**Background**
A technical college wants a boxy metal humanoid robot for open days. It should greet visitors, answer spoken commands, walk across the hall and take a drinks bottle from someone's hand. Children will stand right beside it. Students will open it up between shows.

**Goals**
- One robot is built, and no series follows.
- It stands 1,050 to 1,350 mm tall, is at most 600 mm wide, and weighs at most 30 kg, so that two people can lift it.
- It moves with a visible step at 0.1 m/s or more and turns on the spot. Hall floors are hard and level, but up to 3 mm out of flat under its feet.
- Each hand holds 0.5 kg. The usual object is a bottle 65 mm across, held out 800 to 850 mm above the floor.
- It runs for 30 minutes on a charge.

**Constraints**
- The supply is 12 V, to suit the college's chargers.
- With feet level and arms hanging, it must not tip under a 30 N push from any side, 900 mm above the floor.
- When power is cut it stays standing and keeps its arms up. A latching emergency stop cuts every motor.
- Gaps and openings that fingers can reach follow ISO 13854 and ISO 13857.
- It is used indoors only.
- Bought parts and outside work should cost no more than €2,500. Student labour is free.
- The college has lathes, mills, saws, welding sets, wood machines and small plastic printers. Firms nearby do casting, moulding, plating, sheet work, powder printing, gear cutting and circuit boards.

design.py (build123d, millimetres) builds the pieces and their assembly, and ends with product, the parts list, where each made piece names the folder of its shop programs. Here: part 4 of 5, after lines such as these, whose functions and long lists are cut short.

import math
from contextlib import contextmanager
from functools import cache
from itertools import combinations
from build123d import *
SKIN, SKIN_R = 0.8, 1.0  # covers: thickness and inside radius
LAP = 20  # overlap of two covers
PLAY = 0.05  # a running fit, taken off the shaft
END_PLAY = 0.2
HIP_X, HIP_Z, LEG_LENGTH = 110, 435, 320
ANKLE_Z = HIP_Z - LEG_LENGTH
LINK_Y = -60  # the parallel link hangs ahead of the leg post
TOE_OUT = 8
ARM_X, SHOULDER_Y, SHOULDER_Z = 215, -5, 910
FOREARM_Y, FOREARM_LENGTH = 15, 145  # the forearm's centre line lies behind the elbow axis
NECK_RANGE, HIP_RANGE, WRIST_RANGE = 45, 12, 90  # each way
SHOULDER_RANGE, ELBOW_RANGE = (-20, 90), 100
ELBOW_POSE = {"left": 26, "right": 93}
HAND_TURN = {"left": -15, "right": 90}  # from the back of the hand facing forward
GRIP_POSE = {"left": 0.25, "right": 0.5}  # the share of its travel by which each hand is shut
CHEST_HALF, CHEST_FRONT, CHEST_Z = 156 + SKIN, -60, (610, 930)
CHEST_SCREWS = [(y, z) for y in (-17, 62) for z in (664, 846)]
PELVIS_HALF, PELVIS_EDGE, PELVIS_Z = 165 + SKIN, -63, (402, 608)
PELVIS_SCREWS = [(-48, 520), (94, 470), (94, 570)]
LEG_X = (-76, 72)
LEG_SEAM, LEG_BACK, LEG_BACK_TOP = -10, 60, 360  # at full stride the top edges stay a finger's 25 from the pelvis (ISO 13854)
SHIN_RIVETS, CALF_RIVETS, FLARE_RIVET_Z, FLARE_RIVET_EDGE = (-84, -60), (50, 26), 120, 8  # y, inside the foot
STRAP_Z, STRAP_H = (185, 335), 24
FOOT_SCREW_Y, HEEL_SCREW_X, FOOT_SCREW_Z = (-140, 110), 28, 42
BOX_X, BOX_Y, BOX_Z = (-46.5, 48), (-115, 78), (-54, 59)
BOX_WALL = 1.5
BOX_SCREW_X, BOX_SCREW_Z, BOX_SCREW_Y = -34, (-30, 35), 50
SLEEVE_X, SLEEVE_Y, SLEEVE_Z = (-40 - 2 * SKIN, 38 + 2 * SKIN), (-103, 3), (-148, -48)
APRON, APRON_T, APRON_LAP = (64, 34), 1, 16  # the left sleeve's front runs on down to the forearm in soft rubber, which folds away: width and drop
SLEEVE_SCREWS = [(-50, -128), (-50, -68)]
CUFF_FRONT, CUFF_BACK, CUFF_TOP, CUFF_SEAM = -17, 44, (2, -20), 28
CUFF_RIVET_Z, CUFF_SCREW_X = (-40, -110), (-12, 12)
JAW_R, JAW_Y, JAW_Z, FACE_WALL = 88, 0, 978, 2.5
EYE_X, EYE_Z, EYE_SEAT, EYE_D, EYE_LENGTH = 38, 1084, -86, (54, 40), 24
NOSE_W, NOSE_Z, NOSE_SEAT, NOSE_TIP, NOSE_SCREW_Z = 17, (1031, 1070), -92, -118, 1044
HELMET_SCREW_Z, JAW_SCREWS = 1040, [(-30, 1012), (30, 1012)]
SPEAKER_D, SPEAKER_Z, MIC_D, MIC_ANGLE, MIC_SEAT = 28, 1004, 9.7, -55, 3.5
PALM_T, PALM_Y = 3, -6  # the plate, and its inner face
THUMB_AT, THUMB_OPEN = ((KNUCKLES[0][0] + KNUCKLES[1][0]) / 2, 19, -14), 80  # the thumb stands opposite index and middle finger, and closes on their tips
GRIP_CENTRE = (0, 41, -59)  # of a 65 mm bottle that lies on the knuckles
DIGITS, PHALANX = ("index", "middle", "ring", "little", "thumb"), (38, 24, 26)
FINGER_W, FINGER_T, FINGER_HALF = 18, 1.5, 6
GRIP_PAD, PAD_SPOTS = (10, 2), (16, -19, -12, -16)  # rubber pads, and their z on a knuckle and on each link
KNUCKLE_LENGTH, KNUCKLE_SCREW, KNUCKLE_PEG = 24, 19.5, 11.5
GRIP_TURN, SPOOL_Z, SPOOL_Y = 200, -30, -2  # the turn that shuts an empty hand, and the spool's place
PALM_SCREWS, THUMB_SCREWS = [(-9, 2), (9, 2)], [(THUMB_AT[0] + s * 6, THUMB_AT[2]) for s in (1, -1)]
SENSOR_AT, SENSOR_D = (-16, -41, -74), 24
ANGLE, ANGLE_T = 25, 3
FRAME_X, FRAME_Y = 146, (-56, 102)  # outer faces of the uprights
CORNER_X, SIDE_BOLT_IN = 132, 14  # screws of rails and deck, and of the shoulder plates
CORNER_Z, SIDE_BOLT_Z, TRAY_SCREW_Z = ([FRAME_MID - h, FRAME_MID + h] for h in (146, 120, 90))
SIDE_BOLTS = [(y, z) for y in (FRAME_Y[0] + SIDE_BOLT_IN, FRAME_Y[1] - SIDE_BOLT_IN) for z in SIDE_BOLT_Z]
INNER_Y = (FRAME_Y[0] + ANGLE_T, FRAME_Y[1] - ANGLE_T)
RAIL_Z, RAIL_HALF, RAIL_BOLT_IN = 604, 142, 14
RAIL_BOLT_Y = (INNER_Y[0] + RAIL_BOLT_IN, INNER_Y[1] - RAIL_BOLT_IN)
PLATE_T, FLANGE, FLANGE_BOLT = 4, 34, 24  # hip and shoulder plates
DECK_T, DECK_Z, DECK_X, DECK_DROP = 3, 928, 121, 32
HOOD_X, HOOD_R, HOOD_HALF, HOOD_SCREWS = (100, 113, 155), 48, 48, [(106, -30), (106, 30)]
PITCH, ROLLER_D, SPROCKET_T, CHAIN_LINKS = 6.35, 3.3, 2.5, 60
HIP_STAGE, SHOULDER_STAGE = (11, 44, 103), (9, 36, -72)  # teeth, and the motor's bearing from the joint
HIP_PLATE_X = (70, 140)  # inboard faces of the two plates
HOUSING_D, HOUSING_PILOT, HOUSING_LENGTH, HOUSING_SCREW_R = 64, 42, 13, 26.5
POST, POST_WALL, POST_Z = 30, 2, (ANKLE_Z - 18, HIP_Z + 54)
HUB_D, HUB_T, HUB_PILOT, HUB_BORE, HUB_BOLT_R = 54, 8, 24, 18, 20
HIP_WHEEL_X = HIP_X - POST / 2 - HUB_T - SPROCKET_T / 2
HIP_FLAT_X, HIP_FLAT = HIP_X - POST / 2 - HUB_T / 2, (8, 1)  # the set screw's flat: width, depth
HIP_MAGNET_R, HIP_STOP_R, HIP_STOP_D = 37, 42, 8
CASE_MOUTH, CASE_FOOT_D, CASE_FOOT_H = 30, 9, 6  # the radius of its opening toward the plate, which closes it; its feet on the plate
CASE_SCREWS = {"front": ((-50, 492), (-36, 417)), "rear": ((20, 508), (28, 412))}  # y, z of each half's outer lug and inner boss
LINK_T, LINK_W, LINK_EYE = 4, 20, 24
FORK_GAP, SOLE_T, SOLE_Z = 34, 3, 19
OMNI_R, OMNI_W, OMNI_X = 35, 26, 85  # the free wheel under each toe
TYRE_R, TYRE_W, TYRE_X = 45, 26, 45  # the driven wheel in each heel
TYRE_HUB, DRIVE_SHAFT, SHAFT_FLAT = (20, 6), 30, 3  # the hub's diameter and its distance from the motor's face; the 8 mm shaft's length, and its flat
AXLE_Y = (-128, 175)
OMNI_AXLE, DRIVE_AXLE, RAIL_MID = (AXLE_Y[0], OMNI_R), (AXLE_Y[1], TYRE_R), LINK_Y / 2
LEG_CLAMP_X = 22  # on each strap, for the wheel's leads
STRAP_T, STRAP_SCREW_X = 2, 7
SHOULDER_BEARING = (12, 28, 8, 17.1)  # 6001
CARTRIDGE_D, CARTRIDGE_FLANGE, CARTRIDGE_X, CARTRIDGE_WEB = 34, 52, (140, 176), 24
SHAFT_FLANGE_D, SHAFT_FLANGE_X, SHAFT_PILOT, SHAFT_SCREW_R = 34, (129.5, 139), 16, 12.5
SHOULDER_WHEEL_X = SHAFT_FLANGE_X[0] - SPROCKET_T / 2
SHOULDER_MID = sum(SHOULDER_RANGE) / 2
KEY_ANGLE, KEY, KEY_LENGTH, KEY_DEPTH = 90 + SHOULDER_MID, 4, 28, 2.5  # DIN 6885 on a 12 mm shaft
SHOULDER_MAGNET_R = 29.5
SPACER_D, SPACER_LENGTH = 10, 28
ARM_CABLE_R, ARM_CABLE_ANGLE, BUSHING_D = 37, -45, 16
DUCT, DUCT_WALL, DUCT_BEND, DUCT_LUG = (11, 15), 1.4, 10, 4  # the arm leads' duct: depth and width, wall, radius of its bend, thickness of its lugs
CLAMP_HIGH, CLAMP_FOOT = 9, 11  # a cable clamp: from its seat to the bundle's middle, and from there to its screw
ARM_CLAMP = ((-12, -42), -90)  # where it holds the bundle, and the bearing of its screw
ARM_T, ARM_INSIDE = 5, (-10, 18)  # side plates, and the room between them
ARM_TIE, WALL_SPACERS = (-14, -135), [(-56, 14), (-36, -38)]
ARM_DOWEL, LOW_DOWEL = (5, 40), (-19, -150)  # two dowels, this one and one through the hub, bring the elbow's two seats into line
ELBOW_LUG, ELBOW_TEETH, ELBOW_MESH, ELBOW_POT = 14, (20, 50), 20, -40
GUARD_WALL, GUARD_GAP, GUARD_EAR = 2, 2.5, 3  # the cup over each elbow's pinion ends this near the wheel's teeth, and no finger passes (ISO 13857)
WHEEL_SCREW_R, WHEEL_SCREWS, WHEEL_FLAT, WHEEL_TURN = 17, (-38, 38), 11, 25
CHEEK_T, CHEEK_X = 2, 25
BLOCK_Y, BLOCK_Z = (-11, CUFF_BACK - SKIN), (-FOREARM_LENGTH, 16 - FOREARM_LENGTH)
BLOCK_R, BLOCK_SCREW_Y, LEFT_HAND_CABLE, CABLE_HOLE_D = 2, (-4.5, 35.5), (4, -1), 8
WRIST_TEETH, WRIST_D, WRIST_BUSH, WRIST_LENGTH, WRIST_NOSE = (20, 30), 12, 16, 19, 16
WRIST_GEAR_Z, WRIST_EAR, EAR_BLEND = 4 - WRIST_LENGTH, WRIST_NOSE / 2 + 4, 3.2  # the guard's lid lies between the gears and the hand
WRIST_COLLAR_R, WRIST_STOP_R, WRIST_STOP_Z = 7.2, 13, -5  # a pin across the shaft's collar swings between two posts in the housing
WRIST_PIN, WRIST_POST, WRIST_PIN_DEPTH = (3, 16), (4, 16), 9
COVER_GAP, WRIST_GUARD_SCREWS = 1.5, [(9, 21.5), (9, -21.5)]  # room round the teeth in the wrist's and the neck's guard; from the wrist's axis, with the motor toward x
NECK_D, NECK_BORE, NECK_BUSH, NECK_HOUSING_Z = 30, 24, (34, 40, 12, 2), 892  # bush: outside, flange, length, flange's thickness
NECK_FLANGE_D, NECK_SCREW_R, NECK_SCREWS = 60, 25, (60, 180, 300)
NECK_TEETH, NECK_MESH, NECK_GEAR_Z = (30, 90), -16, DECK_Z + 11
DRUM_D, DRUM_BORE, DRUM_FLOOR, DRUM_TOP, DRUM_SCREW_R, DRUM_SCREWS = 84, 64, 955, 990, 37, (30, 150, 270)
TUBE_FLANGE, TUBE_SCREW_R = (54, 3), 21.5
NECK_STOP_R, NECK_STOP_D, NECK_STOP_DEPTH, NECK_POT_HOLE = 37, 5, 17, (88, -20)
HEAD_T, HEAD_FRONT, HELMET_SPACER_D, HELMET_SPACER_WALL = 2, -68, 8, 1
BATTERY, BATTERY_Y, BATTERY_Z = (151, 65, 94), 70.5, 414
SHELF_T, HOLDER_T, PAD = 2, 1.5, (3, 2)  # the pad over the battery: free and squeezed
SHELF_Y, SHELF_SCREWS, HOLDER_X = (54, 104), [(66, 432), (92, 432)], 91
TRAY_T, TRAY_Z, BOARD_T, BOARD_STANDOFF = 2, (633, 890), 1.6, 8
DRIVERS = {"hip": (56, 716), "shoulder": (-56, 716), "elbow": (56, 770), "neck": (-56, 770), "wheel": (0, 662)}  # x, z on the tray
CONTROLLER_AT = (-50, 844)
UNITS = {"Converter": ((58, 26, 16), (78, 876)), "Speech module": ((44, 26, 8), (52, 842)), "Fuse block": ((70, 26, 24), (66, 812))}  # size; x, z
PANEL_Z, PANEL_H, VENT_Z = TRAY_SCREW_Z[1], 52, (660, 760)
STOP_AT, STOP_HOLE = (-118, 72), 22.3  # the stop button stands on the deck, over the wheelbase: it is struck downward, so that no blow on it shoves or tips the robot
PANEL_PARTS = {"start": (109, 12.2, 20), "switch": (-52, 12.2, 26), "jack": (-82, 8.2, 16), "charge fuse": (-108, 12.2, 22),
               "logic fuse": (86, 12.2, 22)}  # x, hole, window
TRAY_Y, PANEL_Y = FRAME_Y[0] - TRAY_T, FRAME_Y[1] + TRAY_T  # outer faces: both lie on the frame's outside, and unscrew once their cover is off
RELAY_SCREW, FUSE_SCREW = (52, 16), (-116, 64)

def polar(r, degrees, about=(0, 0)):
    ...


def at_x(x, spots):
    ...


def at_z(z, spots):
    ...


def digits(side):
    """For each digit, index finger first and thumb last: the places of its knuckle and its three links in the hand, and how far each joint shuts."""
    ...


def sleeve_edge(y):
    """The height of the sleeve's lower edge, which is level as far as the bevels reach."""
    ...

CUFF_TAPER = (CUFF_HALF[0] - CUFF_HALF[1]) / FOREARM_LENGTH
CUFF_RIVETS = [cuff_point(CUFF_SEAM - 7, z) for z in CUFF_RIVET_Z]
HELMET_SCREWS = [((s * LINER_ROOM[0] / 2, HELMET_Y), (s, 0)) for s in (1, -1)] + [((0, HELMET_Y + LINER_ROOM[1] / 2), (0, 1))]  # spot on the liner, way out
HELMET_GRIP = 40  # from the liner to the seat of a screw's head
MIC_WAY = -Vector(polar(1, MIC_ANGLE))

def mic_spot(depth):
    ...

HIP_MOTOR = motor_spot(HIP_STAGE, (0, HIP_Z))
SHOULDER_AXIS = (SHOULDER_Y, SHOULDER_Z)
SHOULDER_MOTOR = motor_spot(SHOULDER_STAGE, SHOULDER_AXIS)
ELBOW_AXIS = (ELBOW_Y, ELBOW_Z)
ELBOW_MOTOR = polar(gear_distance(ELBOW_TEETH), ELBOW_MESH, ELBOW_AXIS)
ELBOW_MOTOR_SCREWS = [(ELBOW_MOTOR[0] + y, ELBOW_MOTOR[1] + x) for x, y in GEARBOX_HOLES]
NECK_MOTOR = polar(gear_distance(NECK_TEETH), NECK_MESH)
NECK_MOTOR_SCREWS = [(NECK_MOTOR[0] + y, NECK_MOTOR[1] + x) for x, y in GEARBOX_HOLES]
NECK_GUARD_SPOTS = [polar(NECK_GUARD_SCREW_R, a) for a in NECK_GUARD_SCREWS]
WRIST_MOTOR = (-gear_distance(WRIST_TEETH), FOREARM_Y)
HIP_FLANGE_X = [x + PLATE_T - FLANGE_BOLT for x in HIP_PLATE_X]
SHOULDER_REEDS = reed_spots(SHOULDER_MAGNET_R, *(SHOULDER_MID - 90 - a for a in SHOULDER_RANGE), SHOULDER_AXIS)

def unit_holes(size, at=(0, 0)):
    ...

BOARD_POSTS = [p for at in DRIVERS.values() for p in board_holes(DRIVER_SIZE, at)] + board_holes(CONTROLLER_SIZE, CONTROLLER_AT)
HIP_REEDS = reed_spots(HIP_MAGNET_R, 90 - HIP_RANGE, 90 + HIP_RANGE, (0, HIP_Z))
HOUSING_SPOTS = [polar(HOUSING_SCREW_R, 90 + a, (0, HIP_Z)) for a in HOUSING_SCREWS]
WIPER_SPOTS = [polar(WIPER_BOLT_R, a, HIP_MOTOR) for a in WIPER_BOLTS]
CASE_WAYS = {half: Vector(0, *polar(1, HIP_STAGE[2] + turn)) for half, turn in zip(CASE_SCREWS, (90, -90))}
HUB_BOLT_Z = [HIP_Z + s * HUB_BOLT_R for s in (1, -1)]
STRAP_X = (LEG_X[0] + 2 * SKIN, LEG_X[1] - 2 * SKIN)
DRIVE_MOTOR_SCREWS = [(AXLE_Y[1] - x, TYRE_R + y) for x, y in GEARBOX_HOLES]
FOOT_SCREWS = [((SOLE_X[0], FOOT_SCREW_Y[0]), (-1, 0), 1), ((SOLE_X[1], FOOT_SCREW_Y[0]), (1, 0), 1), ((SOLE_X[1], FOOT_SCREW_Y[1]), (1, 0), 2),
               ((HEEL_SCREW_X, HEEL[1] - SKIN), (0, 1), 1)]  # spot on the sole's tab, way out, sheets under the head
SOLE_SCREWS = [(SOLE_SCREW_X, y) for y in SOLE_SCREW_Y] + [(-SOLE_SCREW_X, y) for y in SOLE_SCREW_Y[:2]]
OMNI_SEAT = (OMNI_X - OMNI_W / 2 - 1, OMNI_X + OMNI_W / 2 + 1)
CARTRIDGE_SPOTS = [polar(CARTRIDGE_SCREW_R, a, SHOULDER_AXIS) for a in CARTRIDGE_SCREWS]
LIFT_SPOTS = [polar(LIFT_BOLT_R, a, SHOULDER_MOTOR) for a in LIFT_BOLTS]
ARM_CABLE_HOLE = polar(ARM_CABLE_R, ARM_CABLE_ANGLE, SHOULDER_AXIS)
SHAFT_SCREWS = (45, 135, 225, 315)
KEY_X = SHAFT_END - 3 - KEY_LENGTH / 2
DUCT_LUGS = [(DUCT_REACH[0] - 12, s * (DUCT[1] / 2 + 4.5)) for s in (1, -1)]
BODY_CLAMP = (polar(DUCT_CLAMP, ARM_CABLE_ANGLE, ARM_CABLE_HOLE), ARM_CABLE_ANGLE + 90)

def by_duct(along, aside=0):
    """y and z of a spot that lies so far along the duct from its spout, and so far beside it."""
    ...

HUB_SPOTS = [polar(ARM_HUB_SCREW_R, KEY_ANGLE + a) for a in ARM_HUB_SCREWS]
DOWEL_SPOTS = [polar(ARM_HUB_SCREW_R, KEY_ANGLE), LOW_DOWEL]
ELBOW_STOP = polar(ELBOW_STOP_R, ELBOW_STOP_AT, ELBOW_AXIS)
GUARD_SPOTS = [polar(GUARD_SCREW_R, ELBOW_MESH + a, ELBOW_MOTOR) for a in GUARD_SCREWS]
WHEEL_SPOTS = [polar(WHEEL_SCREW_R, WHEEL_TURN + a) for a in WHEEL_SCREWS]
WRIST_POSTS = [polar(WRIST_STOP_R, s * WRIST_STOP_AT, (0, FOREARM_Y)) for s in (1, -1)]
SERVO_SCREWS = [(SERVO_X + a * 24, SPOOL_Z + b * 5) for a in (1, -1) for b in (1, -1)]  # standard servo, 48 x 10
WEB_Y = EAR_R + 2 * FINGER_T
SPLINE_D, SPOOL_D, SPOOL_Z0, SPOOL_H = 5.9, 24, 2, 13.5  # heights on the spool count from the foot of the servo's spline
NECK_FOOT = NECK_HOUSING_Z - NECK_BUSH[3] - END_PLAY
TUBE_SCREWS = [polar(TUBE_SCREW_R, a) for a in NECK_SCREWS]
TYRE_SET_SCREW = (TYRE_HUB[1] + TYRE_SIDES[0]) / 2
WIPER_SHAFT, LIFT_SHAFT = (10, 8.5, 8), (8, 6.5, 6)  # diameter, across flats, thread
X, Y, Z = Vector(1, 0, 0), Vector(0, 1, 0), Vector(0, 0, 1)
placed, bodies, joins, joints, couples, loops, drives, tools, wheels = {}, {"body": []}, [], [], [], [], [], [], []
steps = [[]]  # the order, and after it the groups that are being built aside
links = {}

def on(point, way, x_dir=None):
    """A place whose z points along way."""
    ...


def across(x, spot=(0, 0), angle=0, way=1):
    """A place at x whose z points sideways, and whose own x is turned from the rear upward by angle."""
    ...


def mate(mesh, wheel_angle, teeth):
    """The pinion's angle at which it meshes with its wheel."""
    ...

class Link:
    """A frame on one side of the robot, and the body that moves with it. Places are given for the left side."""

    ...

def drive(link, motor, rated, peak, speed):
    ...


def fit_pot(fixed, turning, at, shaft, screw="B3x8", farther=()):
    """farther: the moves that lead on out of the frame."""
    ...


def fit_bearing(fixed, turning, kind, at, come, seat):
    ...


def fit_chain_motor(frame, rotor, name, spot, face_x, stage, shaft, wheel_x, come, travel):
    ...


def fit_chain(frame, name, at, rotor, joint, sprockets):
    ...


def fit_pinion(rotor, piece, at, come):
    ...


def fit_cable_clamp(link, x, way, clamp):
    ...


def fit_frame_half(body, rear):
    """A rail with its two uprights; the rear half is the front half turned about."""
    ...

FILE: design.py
def fit_hip_plate(frame, leg, piece, x, way):
    plate = frame.put(piece)
    frame.fasten("Clinch nut M6", [(x + PLATE_T - FLANGE_BOLT, y, RAIL_Z - PLATE_T) for y in RAIL_BOLT_Y], -Z, 12, press=plate)
    seat, face = (x + PLATE_T, x) if way > 0 else (x, x + PLATE_T)
    housing = frame.put("Hip housing", across(seat, (0, HIP_Z), 90, way), X * way, 20)
    frame.screw("B5x14", at_x(face, HOUSING_SPOTS), X * -way)
    return plate, fit_bearing(frame, leg, "Hip", across(face, (0, HIP_Z), 0, way), X * -way, housing)


def fit_chain_case(frame):
    """It goes on once the chain is tensioned."""
    face = HIP_PLATE_X[0] + PLATE_T
    for half, (lug, boss) in CASE_SCREWS.items():
        with frame.aside(f"{half} chain case", CASE_WAYS[half], 60):
            case = frame.put(f"{half.title()} chain case *")
            frame.fasten("Insert", [(face, *boss)], -X, 10, press=case)
        frame.screw("B3x10", [(face + CASE_FOOT_H, *lug)], X)
        frame.screw("B3x8", [(HIP_PLATE_X[0], *boss)], -X)


def fit_leg(side):
    frame = Link("body", side)
    inner_x, outer_x = HIP_PLATE_X
    swing, post_x = (-HIP_RANGE, HIP_RANGE), HIP_X - POST / 2
    hip = frame.hinge("hip", Pos(HIP_X, 0, HIP_Z), -X, swing, "leg")
    rotor = frame.hinge("hip motor", Pos(HIP_WHEEL_X, *HIP_MOTOR), -X)
    leg, bar = frame.moving_with(hip), frame.moving_with(frame.hinge("link", Pos(HIP_X, LINK_Y, HIP_Z), -X, swing))
    foot = frame.moving_with(leg.hinge("ankle", Pos(HIP_X, 0, ANKLE_Z), X, swing, "foot"))
    loops.append({"between": [bar.body, foot.body], "at": frame.point(HIP_X, LINK_Y, ANKLE_Z), "axis": [1, 0, 0]})
    with frame.aside("hip", -Z, 60):
        inner, first_ring = fit_hip_plate(frame, leg, "Inner hip plate *", inner_x, -1)
        frame.put("Reed switch", [across(inner_x + 11, p) for p in HIP_REEDS], -X, 25)
        frame.fasten("Thin nut M6", at_x(inner_x + PLATE_T, HIP_REEDS), X, 12)
        motor, small = fit_chain_motor(frame, rotor, "Wiper motor", HIP_MOTOR, inner_x, HIP_STAGE, WIPER_SHAFT, HIP_WHEEL_X, -X, 45)
        frame.screw("B6x16", at_x(inner_x + PLATE_T, WIPER_SPOTS), X)
        with frame.aside("leg", X, 60):
            post = leg.put("Leg post", Pos(X=HIP_X))
            leg.put("Ankle bush", across(post_x, (0, ANKLE_Z)), -X, 40, press=post)
            leg.put("Hardened pin 8x50", across(post_x, (0, HIP_Z + HIP_STOP_R)), X, 55, press=post)
            # Rivet nuts are drawn without the bulge that setting raises behind the wall
            leg.fasten("Blind rivet nut", [(HIP_X + s * STRAP_SCREW_X, POST / 2, z) for s in (1, -1) for z in STRAP_Z], Y, 15, press=post)
            bolts = [(0, z) for z in HUB_BOLT_Z]
            leg.put("Crush tube", [across(post_x, p) for p in bolts], -X, 35)
            leg.put("Hip hub", across(post_x, (0, HIP_Z), 90), -X, 55, "X")
            large = leg.put("Hip sprocket", across(HIP_WHEEL_X, (0, HIP_Z)), -X, 20, "Z")
            leg.put("Magnet", across(HIP_WHEEL_X + SPROCKET_T / 2, (0, HIP_Z + HIP_MAGNET_R), 0, -1), -X, 10, glue=large)
            leg.screw("S6x50", at_x(HIP_WHEEL_X - SPROCKET_T / 2, bolts), -X)
            leg.fasten("Lock nut M6", at_x(post_x + POST, bolts), X)
            shaft = leg.put("Hip shaft", across(0, (0, HIP_Z), 90), X, 90, "X")
        leg.fasten("Set screw M5x16", [(HIP_FLAT_X, HIP_FLAT[1] - HUB_BORE / 2 - 16, HIP_Z)], -Y)  # it only makes the shaft turn the potentiometer
        fit_chain(frame, "Hip chain", across(HIP_WHEEL_X, (0, HIP_Z)), rotor, hip, [small, large])
        fit_chain_case(frame)
        with frame.aside("parallel link", X, 20):
            link = bar.put("Leg link", across(post_x + LINK_T / 2, (LINK_Y, HIP_Z - LEG_LENGTH / 2)), even="Z")
            bar.put("Link bush", across(post_x, (LINK_Y, HIP_Z)), -X, 55, press=link)
            bar.put("Ankle bush", across(post_x, (LINK_Y, ANKLE_Z)), -X, 40, press=link)
            frame.put("Link pin", across(inner_x + PLATE_T, (LINK_Y, HIP_Z)), X, 80)
        frame.screw("B5x10", [(inner_x, LINK_Y, HIP_Z)], -X)
        with frame.aside("outer hip plate", X, 60):
            outer, second_ring = fit_hip_plate(frame, leg, "Outer hip plate *", outer_x, 1)
            frame.put("Standoff M4x25", [across(outer_x, p) for p in PELVIS_SCREWS], -X, 30, press=outer)
        frame.screw("B5x10", [(outer_x + PLATE_T, LINK_Y, HIP_Z)], X)
        joins.extend([ring, shaft, "press"] for ring in (first_ring, second_ring))
        fit_pot(frame, leg, across(inner_x - HOUSING_LENGTH, (0, HIP_Z), 90, -1), shaft)
    frame.screw("S6x14", [(x, RAIL_BOLT_Y[0], RAIL_Z + ANGLE_T) for x in HIP_FLANGE_X], Z)
    drive(hip, motor, 20, 27, 60)  # 6 N m rated and 6.9 at the driver's limit of 5 A, 40 rpm, through 4 : 1; the chain then pulls 610 N of the 640 allowed
    fit_foot(foot.at(Pos(X=HIP_X)), leg.at(Pos(X=HIP_X)))


def fit_foot(foot, leg):
    """A worm drives and locks the heel's wheel. In a step one wheel stands while the other rolls its foot ahead; run against each other, they turn the robot."""
    cheek = FORK_GAP / 2 + SOLE_T
    pins = [(y, ANKLE_Z) for y in (0, LINK_Y)]
    foot.put("Ankle pin", [across(-FORK_GAP / 2, p) for p in pins], X, 45)
    wheel = foot.hinge("wheel", Pos(TYRE_X, *DRIVE_AXLE), X)
    toe = foot.hinge("omni wheel", Pos(OMNI_X, *OMNI_AXLE), X)
    face, floor = FORK_GAP / 2, SOLE_Z + SOLE_T
    with foot.aside("motor rail", X, 60):
        rail = foot.put("Motor rail *", Pos(X=face))
        foot.fasten("Clinch nut M5", at_z(floor + SOLE_T, SOLE_SCREWS[:3]), Z, 10, press=rail)
        motor = foot.pair(("Wheel gearmotor", "Wheel gearmotor shaft"), wheel, across(face, DRIVE_AXLE, 180), -X, 35, turned_to=across(face, DRIVE_AXLE, 90))
        foot.screw("B4x10", at_x(cheek, DRIVE_MOTOR_SCREWS), X)
        tyre = foot.moving_with(wheel).put("Drive wheel", across(face, DRIVE_AXLE, 90), X, 30)
        foot.moving_with(wheel).fasten("Set screw M4x6", [(face + TYRE_SET_SCREW, AXLE_Y[1], TYRE_R + SHAFT_FLAT + 6)], Z, 10)
    foot.screw("B5x10", at_x(cheek, pins), X)
    foot.put("Axle spacer", across(-face, OMNI_AXLE), -X, 10)
    with foot.aside("inner rail", -X, 20):
        rail = foot.put("Ankle rail", Pos(-face, RAIL_MID) * Rot(Z=180))
        foot.fasten("Clinch nut M5", at_z(floor + SOLE_T, SOLE_SCREWS[3:]), Z, 10, press=rail)
    foot.screw("B5x10", at_x(-cheek, pins), -X)
    foot.screw("S8x130", [(-cheek, *OMNI_AXLE)], -X)
    foot.put("Wheel spacer", across(cheek, OMNI_AXLE), X, 95)
    _, barrels = foot.pair(("Omni wheel sleeve", "Omni wheel"), toe, across(OMNI_X, OMNI_AXLE, 90), X, 45)
    foot.fasten("Lock nut M8", [(OMNI_SEAT[1], *OMNI_AXLE)], X)
    with foot.aside("sole", -Z, 60):
        sole, turned_frame = foot.put("Sole *"), foot.at(Rot(Z=TOE_OUT))
        for spot, way, _ in FOOT_SCREWS:
            turned_frame.fasten("Clinch nut M4", [Vector(*spot, FOOT_SCREW_Z) - Vector(way) * SOLE_T], -Vector(way), 10, press=sole)
    foot.screw("B5x10", at_z(SOLE_Z, SOLE_SCREWS), -Z)
    wheels.extend([[wheel.joint, tyre], [toe.joint, barrels]])
    drive(wheel, motor, 0.9, 1.2, 360)  # 0.9 N m rated and 1.2 at the driver's limit of 1.5 A, 60 rpm: both wheels pull 40 N, at up to 0.28 m/s
    for z in STRAP_Z:
        with leg.aside(f"strap at {z}", Y, 60):
            strap = leg.put("Leg strap", Pos(Z=z), even="Z")
            for x, s in zip(STRAP_X, (1, -1)):
                leg.at(Rot(Z=TOE_OUT)).fasten("Clinch nut M4", [(x + s * STRAP_T, LEG_SEAM - LAP / 2, z)], X * s, 10, press=strap)
            leg.put("Cable clamp", on((LEG_CLAMP_X, POST / 2 + STRAP_T, z), Y), Y, 20)
            leg.screw("B3x6", [(LEG_CLAMP_X + CLAMP_FOOT, POST / 2 + STRAP_T + 2.5, z)], Y)
        leg.screw("B4x10", [(s * STRAP_SCREW_X, POST / 2 + STRAP_T, z) for s in (1, -1)], Y)


def fit_leg_covers(side):
    leg, foot = (Link(f"{side} {body}", side).at(Pos(X=HIP_X) * Rot(Z=TOE_OUT)) for body in ("leg", "foot"))
    middle = Pos(X=sum(LEG_X) / 2)
    with leg.aside("leg back", Y, 110):
        leg.put("Leg back", middle, even="X")
        leg.put("Calf flare", middle, Y, 50, "X")
        for x, s in zip(LEG_X, (-1, 1)):
            leg.fasten("Rivet 3x1.6", [(x, y, FLARE_RIVET_Z) for y in CALF_RIVETS], X * s, 10)
    with leg.aside("leg shell", -Y, 190):
        leg.put("Leg shell *")
        leg.put("Shin flare", middle, -Y, 70, "X")
        for x, s in zip(LEG_X, (-1, 1)):
            leg.fasten("Rivet 3x1.6", [(x + s * SKIN, y, FLARE_RIVET_Z) for y in SHIN_RIVETS], X * s, 10)
    for x, s in zip(LEG_X, (-1, 1)):
        leg.screw("B4x8", [(x, LEG_SEAM - LAP / 2, z) for z in STRAP_Z], X * s)
    foot.put("Foot shell *", Location(), -Y, 320)
    foot.put("Heel *", Location(), Z, 130)
    for spot, way, sheets in FOOT_SCREWS:
        foot.screw("B4x8", [Vector(*spot, FOOT_SCREW_Z) + Vector(way) * sheets * SKIN], Vector(way))


def fit_shoulder(side):
    frame = Link("body", side)
    joint = frame.hinge("shoulder", Pos(ARM_X, *SHOULDER_AXIS), -X, SHOULDER_RANGE, "upper arm")
    rotor = frame.hinge("shoulder motor", Pos(SHOULDER_WHEEL_X, *SHOULDER_MOTOR), -X)
    arm, outside, width = frame.moving_with(joint), FRAME_X + PLATE_T, SHOULDER_BEARING[2]
    with frame.aside("shoulder", Z, 340):
        plate = frame.put("Shoulder plate", across(FRAME_X + PLATE_T / 2), even="Z")
        frame.put("Standoff M4x10", [across(FRAME_X, p) for p in CHEST_SCREWS], -X, 15, press=plate)
        frame.put("Lead duct", across(FRAME_X, ARM_CABLE_HOLE, ARM_CABLE_ANGLE), -X, 35)
        frame.screw("B3x8", [(FRAME_X - DUCT_LUG, *by_duct(*lug)) for lug in DUCT_LUGS], -X)
        fit_cable_clamp(frame, FRAME_X, -1, BODY_CLAMP)
        cartridge = frame.put("Cartridge", across(0, SHOULDER_AXIS, 90), -X, 40)
        frame.screw("S4x16", at_x(outside, CARTRIDGE_SPOTS[:2]), X)
        frame.fasten("Stop post", at_x(CARTRIDGE_X[0], CARTRIDGE_SPOTS[:2]), -X, 12)
        frame.screw("S4x10", at_x(outside, CARTRIDGE_SPOTS[2:]), X)
        rings = [fit_bearing(frame, arm, "Shoulder", across(CARTRIDGE_X[0], SHOULDER_AXIS), -X, cartridge)]
        arm.put("Bearing spacer", across(CARTRIDGE_X[0] + width, SHOULDER_AXIS), X, 35)
        rings.append(fit_bearing(frame, arm, "Shoulder", across(CARTRIDGE_X[1] - width, SHOULDER_AXIS), X, cartridge))
        with frame.aside("shoulder shaft", -X, 110):  # against a tube that backs the outboard inner ring
            shaft = arm.put("Shoulder shaft", across(0, SHOULDER_AXIS, KEY_ANGLE))
            pin = polar(SHAFT_FLANGE_D / 2 - 10, KEY_ANGLE, SHOULDER_AXIS)
            arm.put("Hardened pin 5x16", on((sum(SHAFT_FLANGE_X) / 2, *pin), Vector(0, *polar(1, KEY_ANGLE))), Vector(0, *polar(1, KEY_ANGLE)), 20, press=shaft)
            large = arm.put("Shoulder sprocket", across(SHOULDER_WHEEL_X, SHOULDER_AXIS), -X, 30, "Z")
            arm.screw("B4x10", at_x(SHOULDER_WHEEL_X - SPROCKET_T / 2, [polar(SHAFT_SCREW_R, KEY_ANGLE + a, SHOULDER_AXIS) for a in SHAFT_SCREWS]), -X)
            arm.put("Magnet", across(SHOULDER_WHEEL_X + SPROCKET_T / 2, polar(SHOULDER_MAGNET_R, SHOULDER_MID - 90, SHOULDER_AXIS), 0, -1), -X, 10, glue=large)
        joins.extend([ring, shaft, "press"] for ring in rings)
        frame.put("Spacer", [across(FRAME_X - SPACER_LENGTH, p) for p in LIFT_SPOTS], -X, 10)
        motor, small = fit_chain_motor(frame, rotor, "Window motor", SHOULDER_MOTOR, FRAME_X - SPACER_LENGTH, SHOULDER_STAGE, LIFT_SHAFT, SHOULDER_WHEEL_X, -X, 40)
        frame.screw("S5x40", at_x(outside, LIFT_SPOTS), X)
        fit_chain(frame, "Shoulder chain", across(SHOULDER_WHEEL_X, SHOULDER_AXIS), rotor, joint, [small, large])
    frame.screw("B5x10", at_x(outside, SIDE_BOLTS), X)
    drive(joint, motor, 8, 13, 90)  # 2.5 N m rated and 3.5 at the driver's limit of 4 A, 60 rpm, through 4 : 1
    return shaft


def fit_deck(body, shafts):
    with body.aside("deck", Z, 80):
        deck = body.put("Deck")
        for y, s in zip(INNER_Y, (1, -1)):
            body.fasten("Clinch nut M5", [(a * CORNER_X, y + s * DECK_T, CORNER_Z[1]) for a in (1, -1)], Y * s, 10, press=deck)
        body.fasten("Cable bushing", [(*NECK_POT_HOLE, DECK_Z)], Z, press=deck)
        body.fasten("Stop button", [(*STOP_AT, DECK_Z)], Z, 45)
        body.fasten("Ring nut M22", [(*STOP_AT, DECK_Z - DECK_T)], -Z, 45)
        for side in shafts:
            frame = Link("body", side)
            for name, spot in zip(("rear", "front"), SHOULDER_REEDS):
                with frame.aside(f"{name} limit switch", -X, 25):
                    frame.put("Reed switch", across(DECK_X + 3, spot))
                    frame.put("Thin nut M6", across(DECK_X - DECK_T, spot, way=-1), X, 12)
    for y, s in zip(FRAME_Y, (-1, 1)):
        body.screw("B5x8", [(a * CORNER_X, y, CORNER_Z[1]) for a in (1, -1)], Y * s)
    for side, shaft in shafts.items():
        frame = Link("body", side)
        fit_pot(frame, links[f"{side} shoulder"], across(DECK_X - DECK_T, SHOULDER_AXIS, 0, -1), shaft, farther=[X * -50, Z * -70, Y * 160])
        frame.put(f"Hood {side}", Pos(0, *SHOULDER_AXIS), Z, 45)
        frame.screw("B3x6", [(x, SHOULDER_Y + y, DECK_Z + 2) for x, y in HOOD_SCREWS], Z)


def fit_neck(body):
    joint = body.hinge("neck", Pos(Z=DECK_Z), Z, (-NECK_RANGE, NECK_RANGE), "head")
    spindle = body.hinge("neck motor", Pos(*NECK_MOTOR, DECK_Z), Z)
    head, rotor, under = body.moving_with(joint), body.moving_with(spindle), DECK_Z - DECK_T
    housing = body.put("Neck housing", Pos(Z=DECK_Z), -Z, 50)
    body.screw("B4x10", at_z(DECK_Z, [polar(NECK_SCREW_R, a) for a in NECK_SCREWS]), Z)
    body.fasten("Neck bush", [(0, 0, DECK_Z)], Z, press=housing)
    body.fasten("Neck bush", [(0, 0, NECK_HOUSING_Z)], -Z, press=housing)
    turn = Rot(Z=mate(NECK_MESH, 0, NECK_TEETH))
    motor = body.pair(("Neck gearmotor", "Neck gearmotor shaft"), rotor, on((*NECK_MOTOR, under), Z, Y), -Z, 60, turned_to=Pos(*NECK_MOTOR, under) * turn)
    body.screw("B4x10", at_z(DECK_Z, NECK_MOTOR_SCREWS), Z)
    fit_pot(body, rotor, on((*NECK_MOTOR, DECK_Z), Z, Y), motor[1])
    gear = fit_pinion(rotor, "Neck pinion", Pos(*NECK_MOTOR, NECK_GEAR_Z) * turn, Z)
    with body.aside("neck", Z, 80):
        drum = head.put("Neck drum")
        head.put("Neck tube", Location(), Z, 120)
        head.screw("B4x12", at_z(DRUM_FLOOR + TUBE_FLANGE[1], TUBE_SCREWS), Z)
        head.put("Grooved pin 5x28", Pos(-NECK_STOP_R, 0, under + 0.5), -Z, 30, press=drum)
    head.put("Neck collar", Pos(Z=NECK_FOOT - 4.5) * Rot(Z=90), -Z, 20)
    head.fasten("Set screw M4x5", [(0, (NECK_D - PLAY) / 2 + 5, NECK_FOOT - 4.5)], Y, 10)
    body.put("Neck guard", Pos(Z=DECK_Z), Z, 75)
    body.screw("B3x6", at_z(DECK_Z + GUARD_EAR, NECK_GUARD_SPOTS), Z)
    couples.append({"follows": spindle.joint, "drive": joint.joint, "ratio": -NECK_TEETH[1] / NECK_TEETH[0], "between": [gear, drum]})
    drive(joint, motor, 1, 1.5, 120)  # 0.4 N m rated and 0.55 at the driver's limit of 1 A, 60 rpm, through 3 : 1


def fit_head():
    head = Link("head", "")
    with head.aside("head plate", Z, 20):
        plate = head.put("Head plate")
        for spot, way in HELMET_SCREWS:
            head.fasten("Clinch nut M5", [Vector(*spot, HELMET_SCREW_Z) - Vector(way) * HEAD_T], -Vector(way), 10, press=plate)
        head.fasten("Clinch nut M3", [(x, HEAD_FRONT + HEAD_T, z) for x, z in JAW_SCREWS], Y, 10, press=plate)
    head.screw("B4x12", at_z(DRUM_TOP + HEAD_T, [polar(DRUM_SCREW_R, a) for a in DRUM_SCREWS]), Z)
    head.step([head.place(f"Helmet {part}") for part in ("shell", "liner", "trim")], Z, 110)
    for spot, way in HELMET_SCREWS:
        head.fasten("Helmet spacer", [(*spot, HELMET_SCREW_Z)], Vector(way), 45)
        head.screw("B5x45", [Vector(*spot, HELMET_SCREW_Z) + Vector(way) * HELMET_GRIP], Vector(way))
    with head.aside("face", -Y, 90):
        face, front = head.put("Face"), JAW_Y - JAW_R
        eyes = [(s * EYE_X, EYE_SEAT, EYE_Z) for s in (1, -1)]
        head.fasten("Eye ring", eyes, -Y, 40)
        head.fasten("Eye lamp", [Vector(p) - Y * (EYE_LENGTH - 10) for p in eyes], -Y, 45)
        head.fasten("Thin nut M12", [Vector(p) + Y * FACE_WALL for p in eyes], Y)
        head.put("Nose", Location(), -Y, 30)
        head.fasten("Tapping screw 2.9x16", [(0, front + FACE_WALL, NOSE_SCREW_Z)], Y)
        head.fasten("Speaker", [(0, front + 4, SPEAKER_Z)], Y, glue=face)
        head.fasten("Microphone", [mic_spot(MIC_SEAT)], MIC_WAY, glue=face)
    head.screw("B3x12", [(x, HEAD_FRONT - 8, z) for x, z in JAW_SCREWS], -Y)


def fit_board_tray(body):
    face, posts = TRAY_Y + TRAY_T, TRAY_Y + BOARD_STANDOFF
    ears = [p for size, at in UNITS.values() for p in unit_holes(size, at)]
    with body.aside("board tray", -Y, 60):
        tray = body.put("Board tray", on((0, face, 0), -Y))
        body.put("Standoff M3x8", [on((x, TRAY_Y, z), Y) for x, z in BOARD_POSTS], -Y, 15, press=tray)
        body.fasten("Clinch nut M3", [(x, TRAY_Y, z) for x, z in ears], -Y, 10, press=tray)
        body.put("Driver board", [on((x, posts, z), Y, -X) for x, z in DRIVERS.values()], Y, 30)
        body.put("Controller board", on((CONTROLLER_AT[0], posts, CONTROLLER_AT[1]), Y, -X), Y, 30)
        body.screw("B3x6", [(x, posts + BOARD_T, z) for x, z in BOARD_POSTS], Y)
        for name, (size, (x, z)) in UNITS.items():
            body.put(name, on((x, face, z), Y), Y, 30)
        body.screw("B3x6", [(x, face + 2.5, z) for x, z in ears], Y)
    body.screw("B4x8", [(s * CORNER_X, TRAY_Y, z) for s in (1, -1) for z in TRAY_SCREW_Z], -Y)


def fit_switch_panel(body):
    start, switch, jack, *fuses = (Vector(x, PANEL_Y, PANEL_Z) for x, _, _ in PANEL_PARTS.values())
    relay, through = Vector(RELAY_SCREW[0], PANEL_Y, PANEL_Z + RELAY_SCREW[1]), -Y * TRAY_T
    with body.aside("switch panel", Y, 60):
        panel = body.put("Switch panel", on((0, PANEL_Y, PANEL_Z), -Y))
        body.fasten("Clinch nut M4", [relay], Y, 10, press=panel)
        body.put("Main relay", on(relay + through, -Y), -Y, 20)
        body.screw("B4x6", [relay + through - Y * 2], -Y)
        body.put("Main switch", on(switch + through, Y), -Y, 35)
        body.fasten("Thin nut M12", [switch], Y, 35)
        body.fasten("Charging jack", [jack], Y)
        body.fasten("Thin nut M8", [jack + through], -Y)
        body.fasten("Panel fuse", fuses, Y, 35)
        body.fasten("Start button", [start], Y, 35)
        body.fasten("Thin nut M12", [p + through for p in (*fuses, start)], -Y, 35)
    body.screw("B4x8", [(s * CORNER_X, PANEL_Y, PANEL_Z) for s in (1, -1)], Y)


def fit_battery(body):
    with body.aside("battery shelf", Y, 70):
        shelf = body.put("Battery shelf")
        for s in (1, -1):
            body.fasten("Clinch nut M4", at_x(s * (HIP_PLATE_X[1] - SHELF_T), SHELF_SCREWS), X * -s, 10, press=shelf)
        body.fasten("Clinch nut M3", [(*FUSE_SCREW, BATTERY_Z - SHELF_T)], -Z, 10, press=shelf)
        body.put("Fuse holder", on((*FUSE_SCREW, BATTERY_Z), Z, Y), Z, 20)
        body.screw("B3x8", [(*FUSE_SCREW, BATTERY_Z + 2.5)], Z)
    for s in (1, -1):
        body.screw("B4x10", at_x(s * (HIP_PLATE_X[1] + PLATE_T), SHELF_SCREWS), X * s)
    body.put("Battery", Pos(0, BATTERY_Y, BATTERY_Z), Y, 90)
    shelf = body.at(Pos(0, BATTERY_Y, BATTERY_Z))
    with shelf.aside("battery holder", [Z * 10, Y * 70]):
        holder = shelf.put("Battery holder")
        shelf.fasten("Clinch nut M4", [(s * HOLDER_X, 0, HOLDER_T) for s in (1, -1)], Z, 10, press=holder)
        shelf.put("Battery pad", Pos(Z=BATTERY[2] + PAD[1] - PAD[0]), -Z, 10, glue=holder)
    shelf.screw("B4x8", [(s * HOLDER_X, 0, -SHELF_T) for s in (1, -1)], -Z)


def fit_body_covers(body):
    body.put("Pelvis shell", Location(), -Y, 240)
    body.put("Pelvis back", Location(), Y, 50)
    body.put("Chest shell", Location(), -Y, 240)
    body.put("Chest back", Location(), Y, 90)
    for s in (1, -1):
        body.screw("B4x8", [(s * (half + SKIN * (y > 0)), y, z) for half, spots in ((PELVIS_HALF, PELVIS_SCREWS), (CHEST_HALF, CHEST_SCREWS)) for y, z in spots], X * s)


def fit_pad(link, copy, at):
    """The bare hand grips with rubber, the other with its glove."""
    if link.side == "right":
        link.put("Grip pad", at * Rot(X=90), Plane(at).y_dir, 3, glue=copy)


def fit_hand(hand):
    side, back = hand.side, PALM_Y - PALM_T
    plate = hand.put("Palm *", Location(), -Z, 20)
    hand.screw("B4x10", at_z(-PALM_T, PALM_SCREWS), -Z)
    shut = GRIP_POSE[side]
    grip = hand.hinge("grip", Pos(0, SPOOL_Y, SPOOL_Z), Y, (-shut * GRIP_TURN, (1 - shut) * GRIP_TURN), "spool")
    drum = hand.moving_with(grip)
    servo = hand.pair(("Grip servo", "Grip servo spline"), grip, on((0, back, SPOOL_Z), Y), -Y, 30, turned_to=on((0, SPOOL_Y, SPOOL_Z), Y))
    hand.screw("B3x6", [(x, back - 2.5, z) for x, z in SERVO_SCREWS], -Y)
    for piece in ("Servo horn", "Spool"):
        drum.put(piece, on((0, SPOOL_Y, SPOOL_Z), Y), Y, 20)
    drum.screw("B3x16", [(0, SPOOL_Y + SPOOL_H, SPOOL_Z)], Y)
    drive(grip, servo, 1.2, 2, 100)  # 1.2 N m pulls each cord with 39 N; the controller reads the servo's current, and winds no further
    for name, (places, angles) in zip(DIGITS, digits(side)):
        thumb, parent = name == "thumb", hand
        screws = THUMB_SCREWS if thumb else [(places[0].position.X, places[0].position.Z + KNUCKLE_SCREW)]
        with hand.aside(name, Y, 30):
            held = hand.put("Thumb post", Pos(X=THUMB_AT[0]), even="X") if thumb else hand.put("Knuckle", places[0], even="X")
            hand.fasten("Insert", [(x, PALM_Y, z) for x, z in screws], -Y, 10, press=held)  # set with heat
            if not thumb:
                fit_pad(hand, held, places[0] * Pos(0, FINGER_HALF, PAD_SPOTS[0]))
            for k, (piece, at, angle) in enumerate(zip(("First link", "Middle link", "Fingertip"), places[1:], angles), 1):
                axis = Plane(at).x_dir
                joint = parent.hinge(f"{name} {k}", at, axis, (-shut * angle, (1 - shut) * angle))
                couples.append({"follows": joint.joint, "drive": grip.joint, "ratio": round(angle / GRIP_TURN, 4), "cable": True})
                link = hand.moving_with(joint)
                copy = link.put(piece, at, -Plane(at).z_dir, 15, "X")
                owner, barrel = (link, copy) if piece == "Middle link" else (parent, held)
                owner.put("Finger pin", on((at * Pos(X=-FINGER_W / 2)).position, axis, Plane(at).y_dir), axis, 22, press=barrel)
                fit_pad(link, copy, at * Pos(0, WEB_Y if piece == "First link" else FINGER_HALF, PAD_SPOTS[k]))
                parent, held = link, copy
        hand.screw("B3x8", [(x, back, z) for x, z in screws], -Y)
    if side == "right":
        hand.fasten("Object sensor", [SENSOR_AT], -Z, 35)
        hand.fasten("Thin nut M12", [Vector(SENSOR_AT) + Z * PALM_T], Z, 22)
    tools.append({"on": plate, "at": hand.point(*GRIP_CENTRE), "payload_kg": 0.5})
    links[f"{side} hand"] = hand


def fit_wrist(fore):
    """The right wrist's bush, shaft, gearing and motor; gives the hand's frame."""
    front, back = BLOCK_Z
    centre, turn = Pos(0, FOREARM_Y, front), HAND_TURN["right"]
    joint = fore.hinge("wrist", centre * Rot(Z=turn), Z, (-WRIST_RANGE, WRIST_RANGE), "hand")
    spindle = fore.hinge("wrist motor", Pos(*WRIST_MOTOR, front), Z)
    housing, rotor, spun = fore.put("Wrist housing", even="X"), fore.moving_with(spindle), Rot(Z=mate(180, turn, WRIST_TEETH))
    fore.put("Wrist bush", centre, -Z, 25, press=housing)
    fore.put("Hardened pin 4x16", [on((*p, front + WRIST_PIN_DEPTH), -Z) for p in WRIST_POSTS], -Z, 12, press=housing)
    with joint.aside("wrist shaft", -Z, 50):
        shaft = joint.put("Wrist shaft", even="X")
        joint.put("Hardened pin 3x16", on((0, WRIST_PIN_DEPTH - 1 - WRIST_COLLAR_R, WRIST_STOP_Z), -Y), -Y, 12, press=shaft)
    fore.moving_with(joint).put("E-clip", Pos(0, FOREARM_Y, back + END_PLAY / 2) * Rot(Z=90), -Y, 25)
    fit_pot(fore, joint, on((0, FOREARM_Y, back), Z, Y), shaft, "B3x10")
    nose = Pos(*WRIST_MOTOR, front) * Rot(X=180)
    motor = fore.pair(("Wrist gearmotor", "Wrist gearmotor shaft"), rotor, nose, Z, 40, turned_to=Pos(*WRIST_MOTOR, front) * spun * Rot(X=180))
    steps[-1][-1]["put"].append(fore.place("Wrist gearmotor cap", nose * Pos(Z=front - back - 74)))
    fore.fasten("Set screw M4x5", [(WRIST_MOTOR[0] - WRIST_NOSE / 2 + 0.02 - 5, FOREARM_Y, sum(BLOCK_Z) / 2)], -X, 10)
    gear = fit_pinion(rotor, "Pinion", Pos(*WRIST_MOTOR, front + WRIST_GEAR_Z) * spun, -Z)
    fore.put("Wrist guard", on((0, FOREARM_Y, front), -Z, -X), -Z, 30)
    fore.screw("B3x8", [(-x, FOREARM_Y + y, front - GUARD_EAR) for x, y in WRIST_GUARD_SCREWS], -Z)
    couples.append({"follows": spindle.joint, "drive": joint.joint, "ratio": -WRIST_TEETH[1] / WRIST_TEETH[0], "between": [gear, shaft]})
    drive(joint, motor, 1, 1.5, 200)  # 0.8 N m rated and 1.05 at the driver's limit of 1 A, 50 rpm, through 1.5 : 1
    return joint.at(Pos(Z=-WRIST_LENGTH))


def fit_forearm(arm, fore):
    right, mid = fore.side == "right", sum(BLOCK_Z) / 2
    with fore.aside("forearm", -Z, 70):
        if right:
            hand = fit_wrist(fore)
        else:
            fore.put("Wrist block")
            hand = fore.at(Pos(0, FOREARM_Y, BLOCK_Z[0]) * Rot(Z=HAND_TURN["left"]))
        for s in (1, -1):
            fore.put("Stop cheek" if s > 0 else "Motor cheek" if right else "Cheek", across(s * (CHEEK_X + CHEEK_T / 2)), X * s, 30, "Z")
            fore.screw("B4x8", [(s * (CHEEK_X + CHEEK_T), y, mid) for y in BLOCK_SCREW_Y], X * s)
    fore.screw("B4x8", at_x(-CHEEK_X - CHEEK_T, [(0, 0), *WHEEL_SPOTS]), -X)
    fore.screw("B4x8", [(CHEEK_X + CHEEK_T, 0, 0)], X)
    arm.screw("S4x5", [(ARM_INSIDE[1] + ARM_T, *ELBOW_STOP)], X)
    if not right:
        with fore.aside("forearm cover", -Z, 175):
            fore.put("Forearm back")
            fore.put("Forearm front", Location(), -Y, 40)
            for s in (1, -1):
                fore.fasten("Rivet 3x1.6", [(s * x, y, z) for x, y, z in CUFF_RIVETS], Vector(s, 0, -CUFF_TAPER).normalized(), 10)
        fore.screw("B3x6", [(x, CUFF_BACK, mid) for x in CUFF_SCREW_X], Y)
    fit_hand(hand)

def fit_arm(side):
    """The controller keeps the hands off the pelvis. It turns the right palm to the back before that arm hangs; on the left it swings the arm forward
    before the elbow straightens, and bends the elbow before the arm swings back. Should that fail, the glove's empty pad meets the cover, and folds.
    """
    arm, pose = links[f"{side} shoulder"], ELBOW_POSE[side]
    fore = arm.hinge("elbow", Pos(0, *ELBOW_AXIS) * Rot(X=-pose), -X, (-pose, ELBOW_RANGE - pose), "forearm")
    joints[-1]["after"] = {"right wrist": -WRIST_RANGE} if side == "right" else {"left shoulder": 30}
    if side == "left":
        next(joint for joint in joints if joint["name"] == arm.joint)["after"] = {fore.joint: 50}
    spindle = arm.hinge("elbow motor", Pos(0, *ELBOW_MOTOR), -X)
    rotor, (inner, outer), spun = arm.moving_with(spindle), ARM_INSIDE, mate(ELBOW_MESH, WHEEL_TURN - pose, ELBOW_TEETH)
    radial = Vector(0, *polar(1, KEY_ANGLE))
    arm.put("Shaft sleeve", across(CARTRIDGE_X[1] + END_PLAY / 4 - ARM_X), X, 65)
    arm.put("Key", on(X * (KEY_X - ARM_X) + radial * (SHOULDER_BEARING[0] / 2 - KEY_DEPTH), radial, X), radial, 15)
    with arm.aside("arm", X, 90):
        plate = arm.put("Inner arm plate", across(inner - ARM_T / 2), even="Z")
        arm.put("Hardened pin 5x40", [across(sum(ARM_INSIDE) / 2 - ARM_DOWEL[1] / 2, p) for p in DOWEL_SPOTS], X, 10, press=plate)
        rings = [fit_bearing(arm, fore, "Elbow", across(inner + 0.5, ELBOW_AXIS, 0, -1), -X, plate)]
        pin = fore.put("Elbow shaft", across(0), X, 20)  # each inner ring is backed from outside while the shaft goes in
        with arm.aside("elbow motor", X, 30):
            motor = arm.pair(("Elbow gearmotor", "Elbow gearmotor shaft"), rotor, across(inner, ELBOW_MOTOR, 90, -1), None, None, turned_to=across(inner, ELBOW_MOTOR, spun, -1))
            gear = fit_pinion(rotor, "Pinion", across(0.3 - CHEEK_X, ELBOW_MOTOR, spun), -X)
        arm.screw("B4x12", at_x(inner - ARM_T, ELBOW_MOTOR_SCREWS), -X)
        fit_cable_clamp(arm, inner, 1, ARM_CLAMP)
        arm.put("Arm hub", across(inner, (0, 0), KEY_ANGLE), X, 40)
        arm.put("Spacer", across(inner, ARM_TIE), X, 10)
        with arm.aside("outer arm plate", X, 30):
            plate = arm.put("Outer arm plate", across(outer + ARM_T / 2), even="Z")
            rings.append(fit_bearing(arm, fore, "Elbow", across(outer - 0.5, ELBOW_AXIS), X, plate))
            pot = fit_pot(arm, fore, across(outer, ELBOW_AXIS, ELBOW_POT, -1), None)
        arm.screw("S5x40", at_x(outer + ARM_T, [*HUB_SPOTS, ARM_TIE]), X)
        joins.extend([ring, pin, "press"] for ring in (pot, *rings))
        wheel = fore.put("Elbow wheel", across(-CHEEK_X, (0, 0), WHEEL_TURN), -X, 15)
        fit_forearm(arm, fore)
        arm.put("Pinion guard", across(inner - ARM_T, ELBOW_MOTOR, ELBOW_MESH, -1), -X, 25)
        arm.screw("B3x8", at_x(inner - ARM_T - GUARD_EAR, GUARD_SPOTS), -X)
        arm.fasten("Hex spacer M3x25", at_x(inner - ARM_T, SLEEVE_SCREWS), -X, 10)
        arm.fasten("Hex spacer M3x15", at_x(outer + ARM_T, SLEEVE_SCREWS), X, 10)
        arm.fasten("Hex spacer M3x30", at_x(inner - ARM_T, WALL_SPACERS), -X, 10)
        arm.put("Sleeve back", Pos(X=sum(SLEEVE_X) / 2), Y, 110, "X")
        if side == "right":
            arm.put("Sleeve front", Pos(X=sum(SLEEVE_X) / 2), -Y, 80, "X")
        else:
            with arm.aside("sleeve front", -Y, 80):
                sleeve = arm.put("Sleeve front", Pos(X=sum(SLEEVE_X) / 2), even="X")
                arm.put("Elbow apron", on((sum(SLEEVE_X) / 2, SLEEVE_Y[0] + SKIN + APRON_T, sleeve_edge(SLEEVE_Y[0])), -Y), Y, 70, glue=sleeve)
        for x, s in zip(SLEEVE_X, (-1, 1)):
            arm.screw("B3x8", at_x(x, SLEEVE_SCREWS), X * s)
        box_screws = [((BOX_SCREW_X, BOX_Y[1], z), Y) for z in BOX_SCREW_Z] + [((BOX_SCREW_X, BOX_SCREW_Y, BOX_Z[0]), -Z)]
        with arm.aside("shoulder wall", -X, 30):
            panel = arm.put("Shoulder wall *")
            for spot, way in box_screws:
                arm.fasten("Clinch nut M3", [Vector(spot) - way * (SKIN + BOX_WALL)], -way, 10, press=panel)
        arm.screw("B3x8", at_x(BOX_X[0], WALL_SPACERS), -X)
    arm.screw("B5x14", [(outer + ARM_T, 0, 0)], X)
    arm.put("Shoulder box *", Location(), X, 110)
    for spot, way in box_screws:
        arm.screw("B3x6", [spot], way)
    couples.append({"follows": spindle.joint, "drive": fore.joint, "ratio": -ELBOW_TEETH[1] / ELBOW_TEETH[0], "between": [gear, wheel]})
    drive(fore, motor, 4, 4.9, 70)  # 1.8 N m rated and 2.05 at the driver's limit of 1.2 A, 30 rpm, through 2.5 : 1


SIDES = ("left", "right")


def lay_out():
    """Set screws, and the screws in shafts, pins and sprockets, go in with medium threadlocker."""
    body = Link("body", "")
    fit_frame_half(body, rear=False)
    for side in SIDES:
        fit_leg(side)
    fit_frame_half(body, rear=True)
    for side in SIDES:
        Link("body", side).put("Socket screw M6x14", [Pos(x, RAIL_BOLT_Y[1], RAIL_Z + ANGLE_T) for x in HIP_FLANGE_X], [Z * 40, X * -20, Y * 60])
    shafts = {side: fit_shoulder(side) for side in SIDES}
    fit_deck(body, shafts)
    fit_neck(body)
    fit_board_tray(body)
    fit_switch_panel(body)
    fit_battery(body)
    for side in SIDES:
        fit_leg_covers(side)
    fit_body_covers(body)
    for side in SIDES:
        fit_arm(side)
    hand = links["left hand"]
    hand.put("Glove", Location(), -Z, 170)
    fit_head()


# ================================================================ what each piece is
SHEET, BAR, STEEL, SHAFT, BRONZE = "aluminium 5052-H32", "aluminium 6061-T6", "mild steel S235", "steel C45", "phosphor bronze"
MADE = {  # material and finish: pieces
    (SHEET, "aluminium"): """Chest shell, Chest back, Pelvis shell, Pelvis back, Leg shell left, Leg shell right, Leg back, Shin flare, Calf flare,
        Foot shell left, Foot shell right, Heel left, Heel right, Shoulder box left, Shoulder box right, Shoulder wall left, Shoulder wall right,
        Sleeve front, Sleeve back, Forearm front, Forearm back, Deck, Board tray, Switch panel,
        Battery shelf, Battery holder, Inner hip plate left, Inner hip plate right, Outer hip plate left, Outer hip plate right, Leg strap, Ankle rail, Motor rail left,
        Motor rail right, Sole left, Sole right, Head plate, Palm left, Palm right, First link""",
    (BAR, "aluminium"): """Upright, Rail, Shoulder plate, Inner arm plate, Outer arm plate, Cheek, Stop cheek, Motor cheek, Wrist block, Wrist housing, Hip housing, Hip hub,
        Axle spacer, Wheel spacer, Cartridge, Spacer, Shaft sleeve, Bearing spacer, Arm hub, Helmet spacer, Neck housing, Neck tube, Neck collar""",
    (STEEL, "zinc steel"): "Leg post",
    ("structural steel S355", "zinc steel"): "Leg link",
    (SHAFT, "steel"): "Hip shaft, Shoulder shaft, Elbow shaft, Ankle pin, Link pin, Crush tube, Hip sprocket, Shoulder sprocket",
    ("alloy steel 42CrMo4", "steel"): "Wrist shaft, Elbow wheel, Pinion",
    (BRONZE, "bronze"): "Ankle bush, Link bush, Wrist bush",
    ("brass C360", "brass"): "Neck pinion",
    ("acetal (POM)", "black plastic"): "Neck drum, Spool",
    ("acetal (POM)", "#d8d8d0 plastic"): "Eye ring",
    ("PA12", "#34373b plastic"): "Face, Middle link",
    ("PA12", "black plastic"): "Front chain case left, Rear chain case left, Front chain case right, Rear chain case right, Pinion guard, Wrist guard, Neck guard, Lead duct",
    ("rubber NBR", "#b8bab8 plastic"): "Elbow apron",
    ("PA12", "white plastic"): "Nose, Fingertip",
    ("PA12", "#d8401c plastic"): "Knuckle, Thumb post",
    ("FR4", "green"): "Driver board, Controller board",
}


def thread(male, d, start, end, pitch=None, at=(0, 0)):
    return {"male": male, "d": d, "pitch": pitch or {3: 0.5, 4: 0.7, 5: 0.8, 6: 1, 8: 1.25}[d], "from": [*at, start], "to": [*at, end]}


def unit(name, grams, finish, material="steel", threads=()):
    return {"bought": name, "grams": grams, "finish": finish, "material": material, **({"threads": list(threads)} if threads else {})}
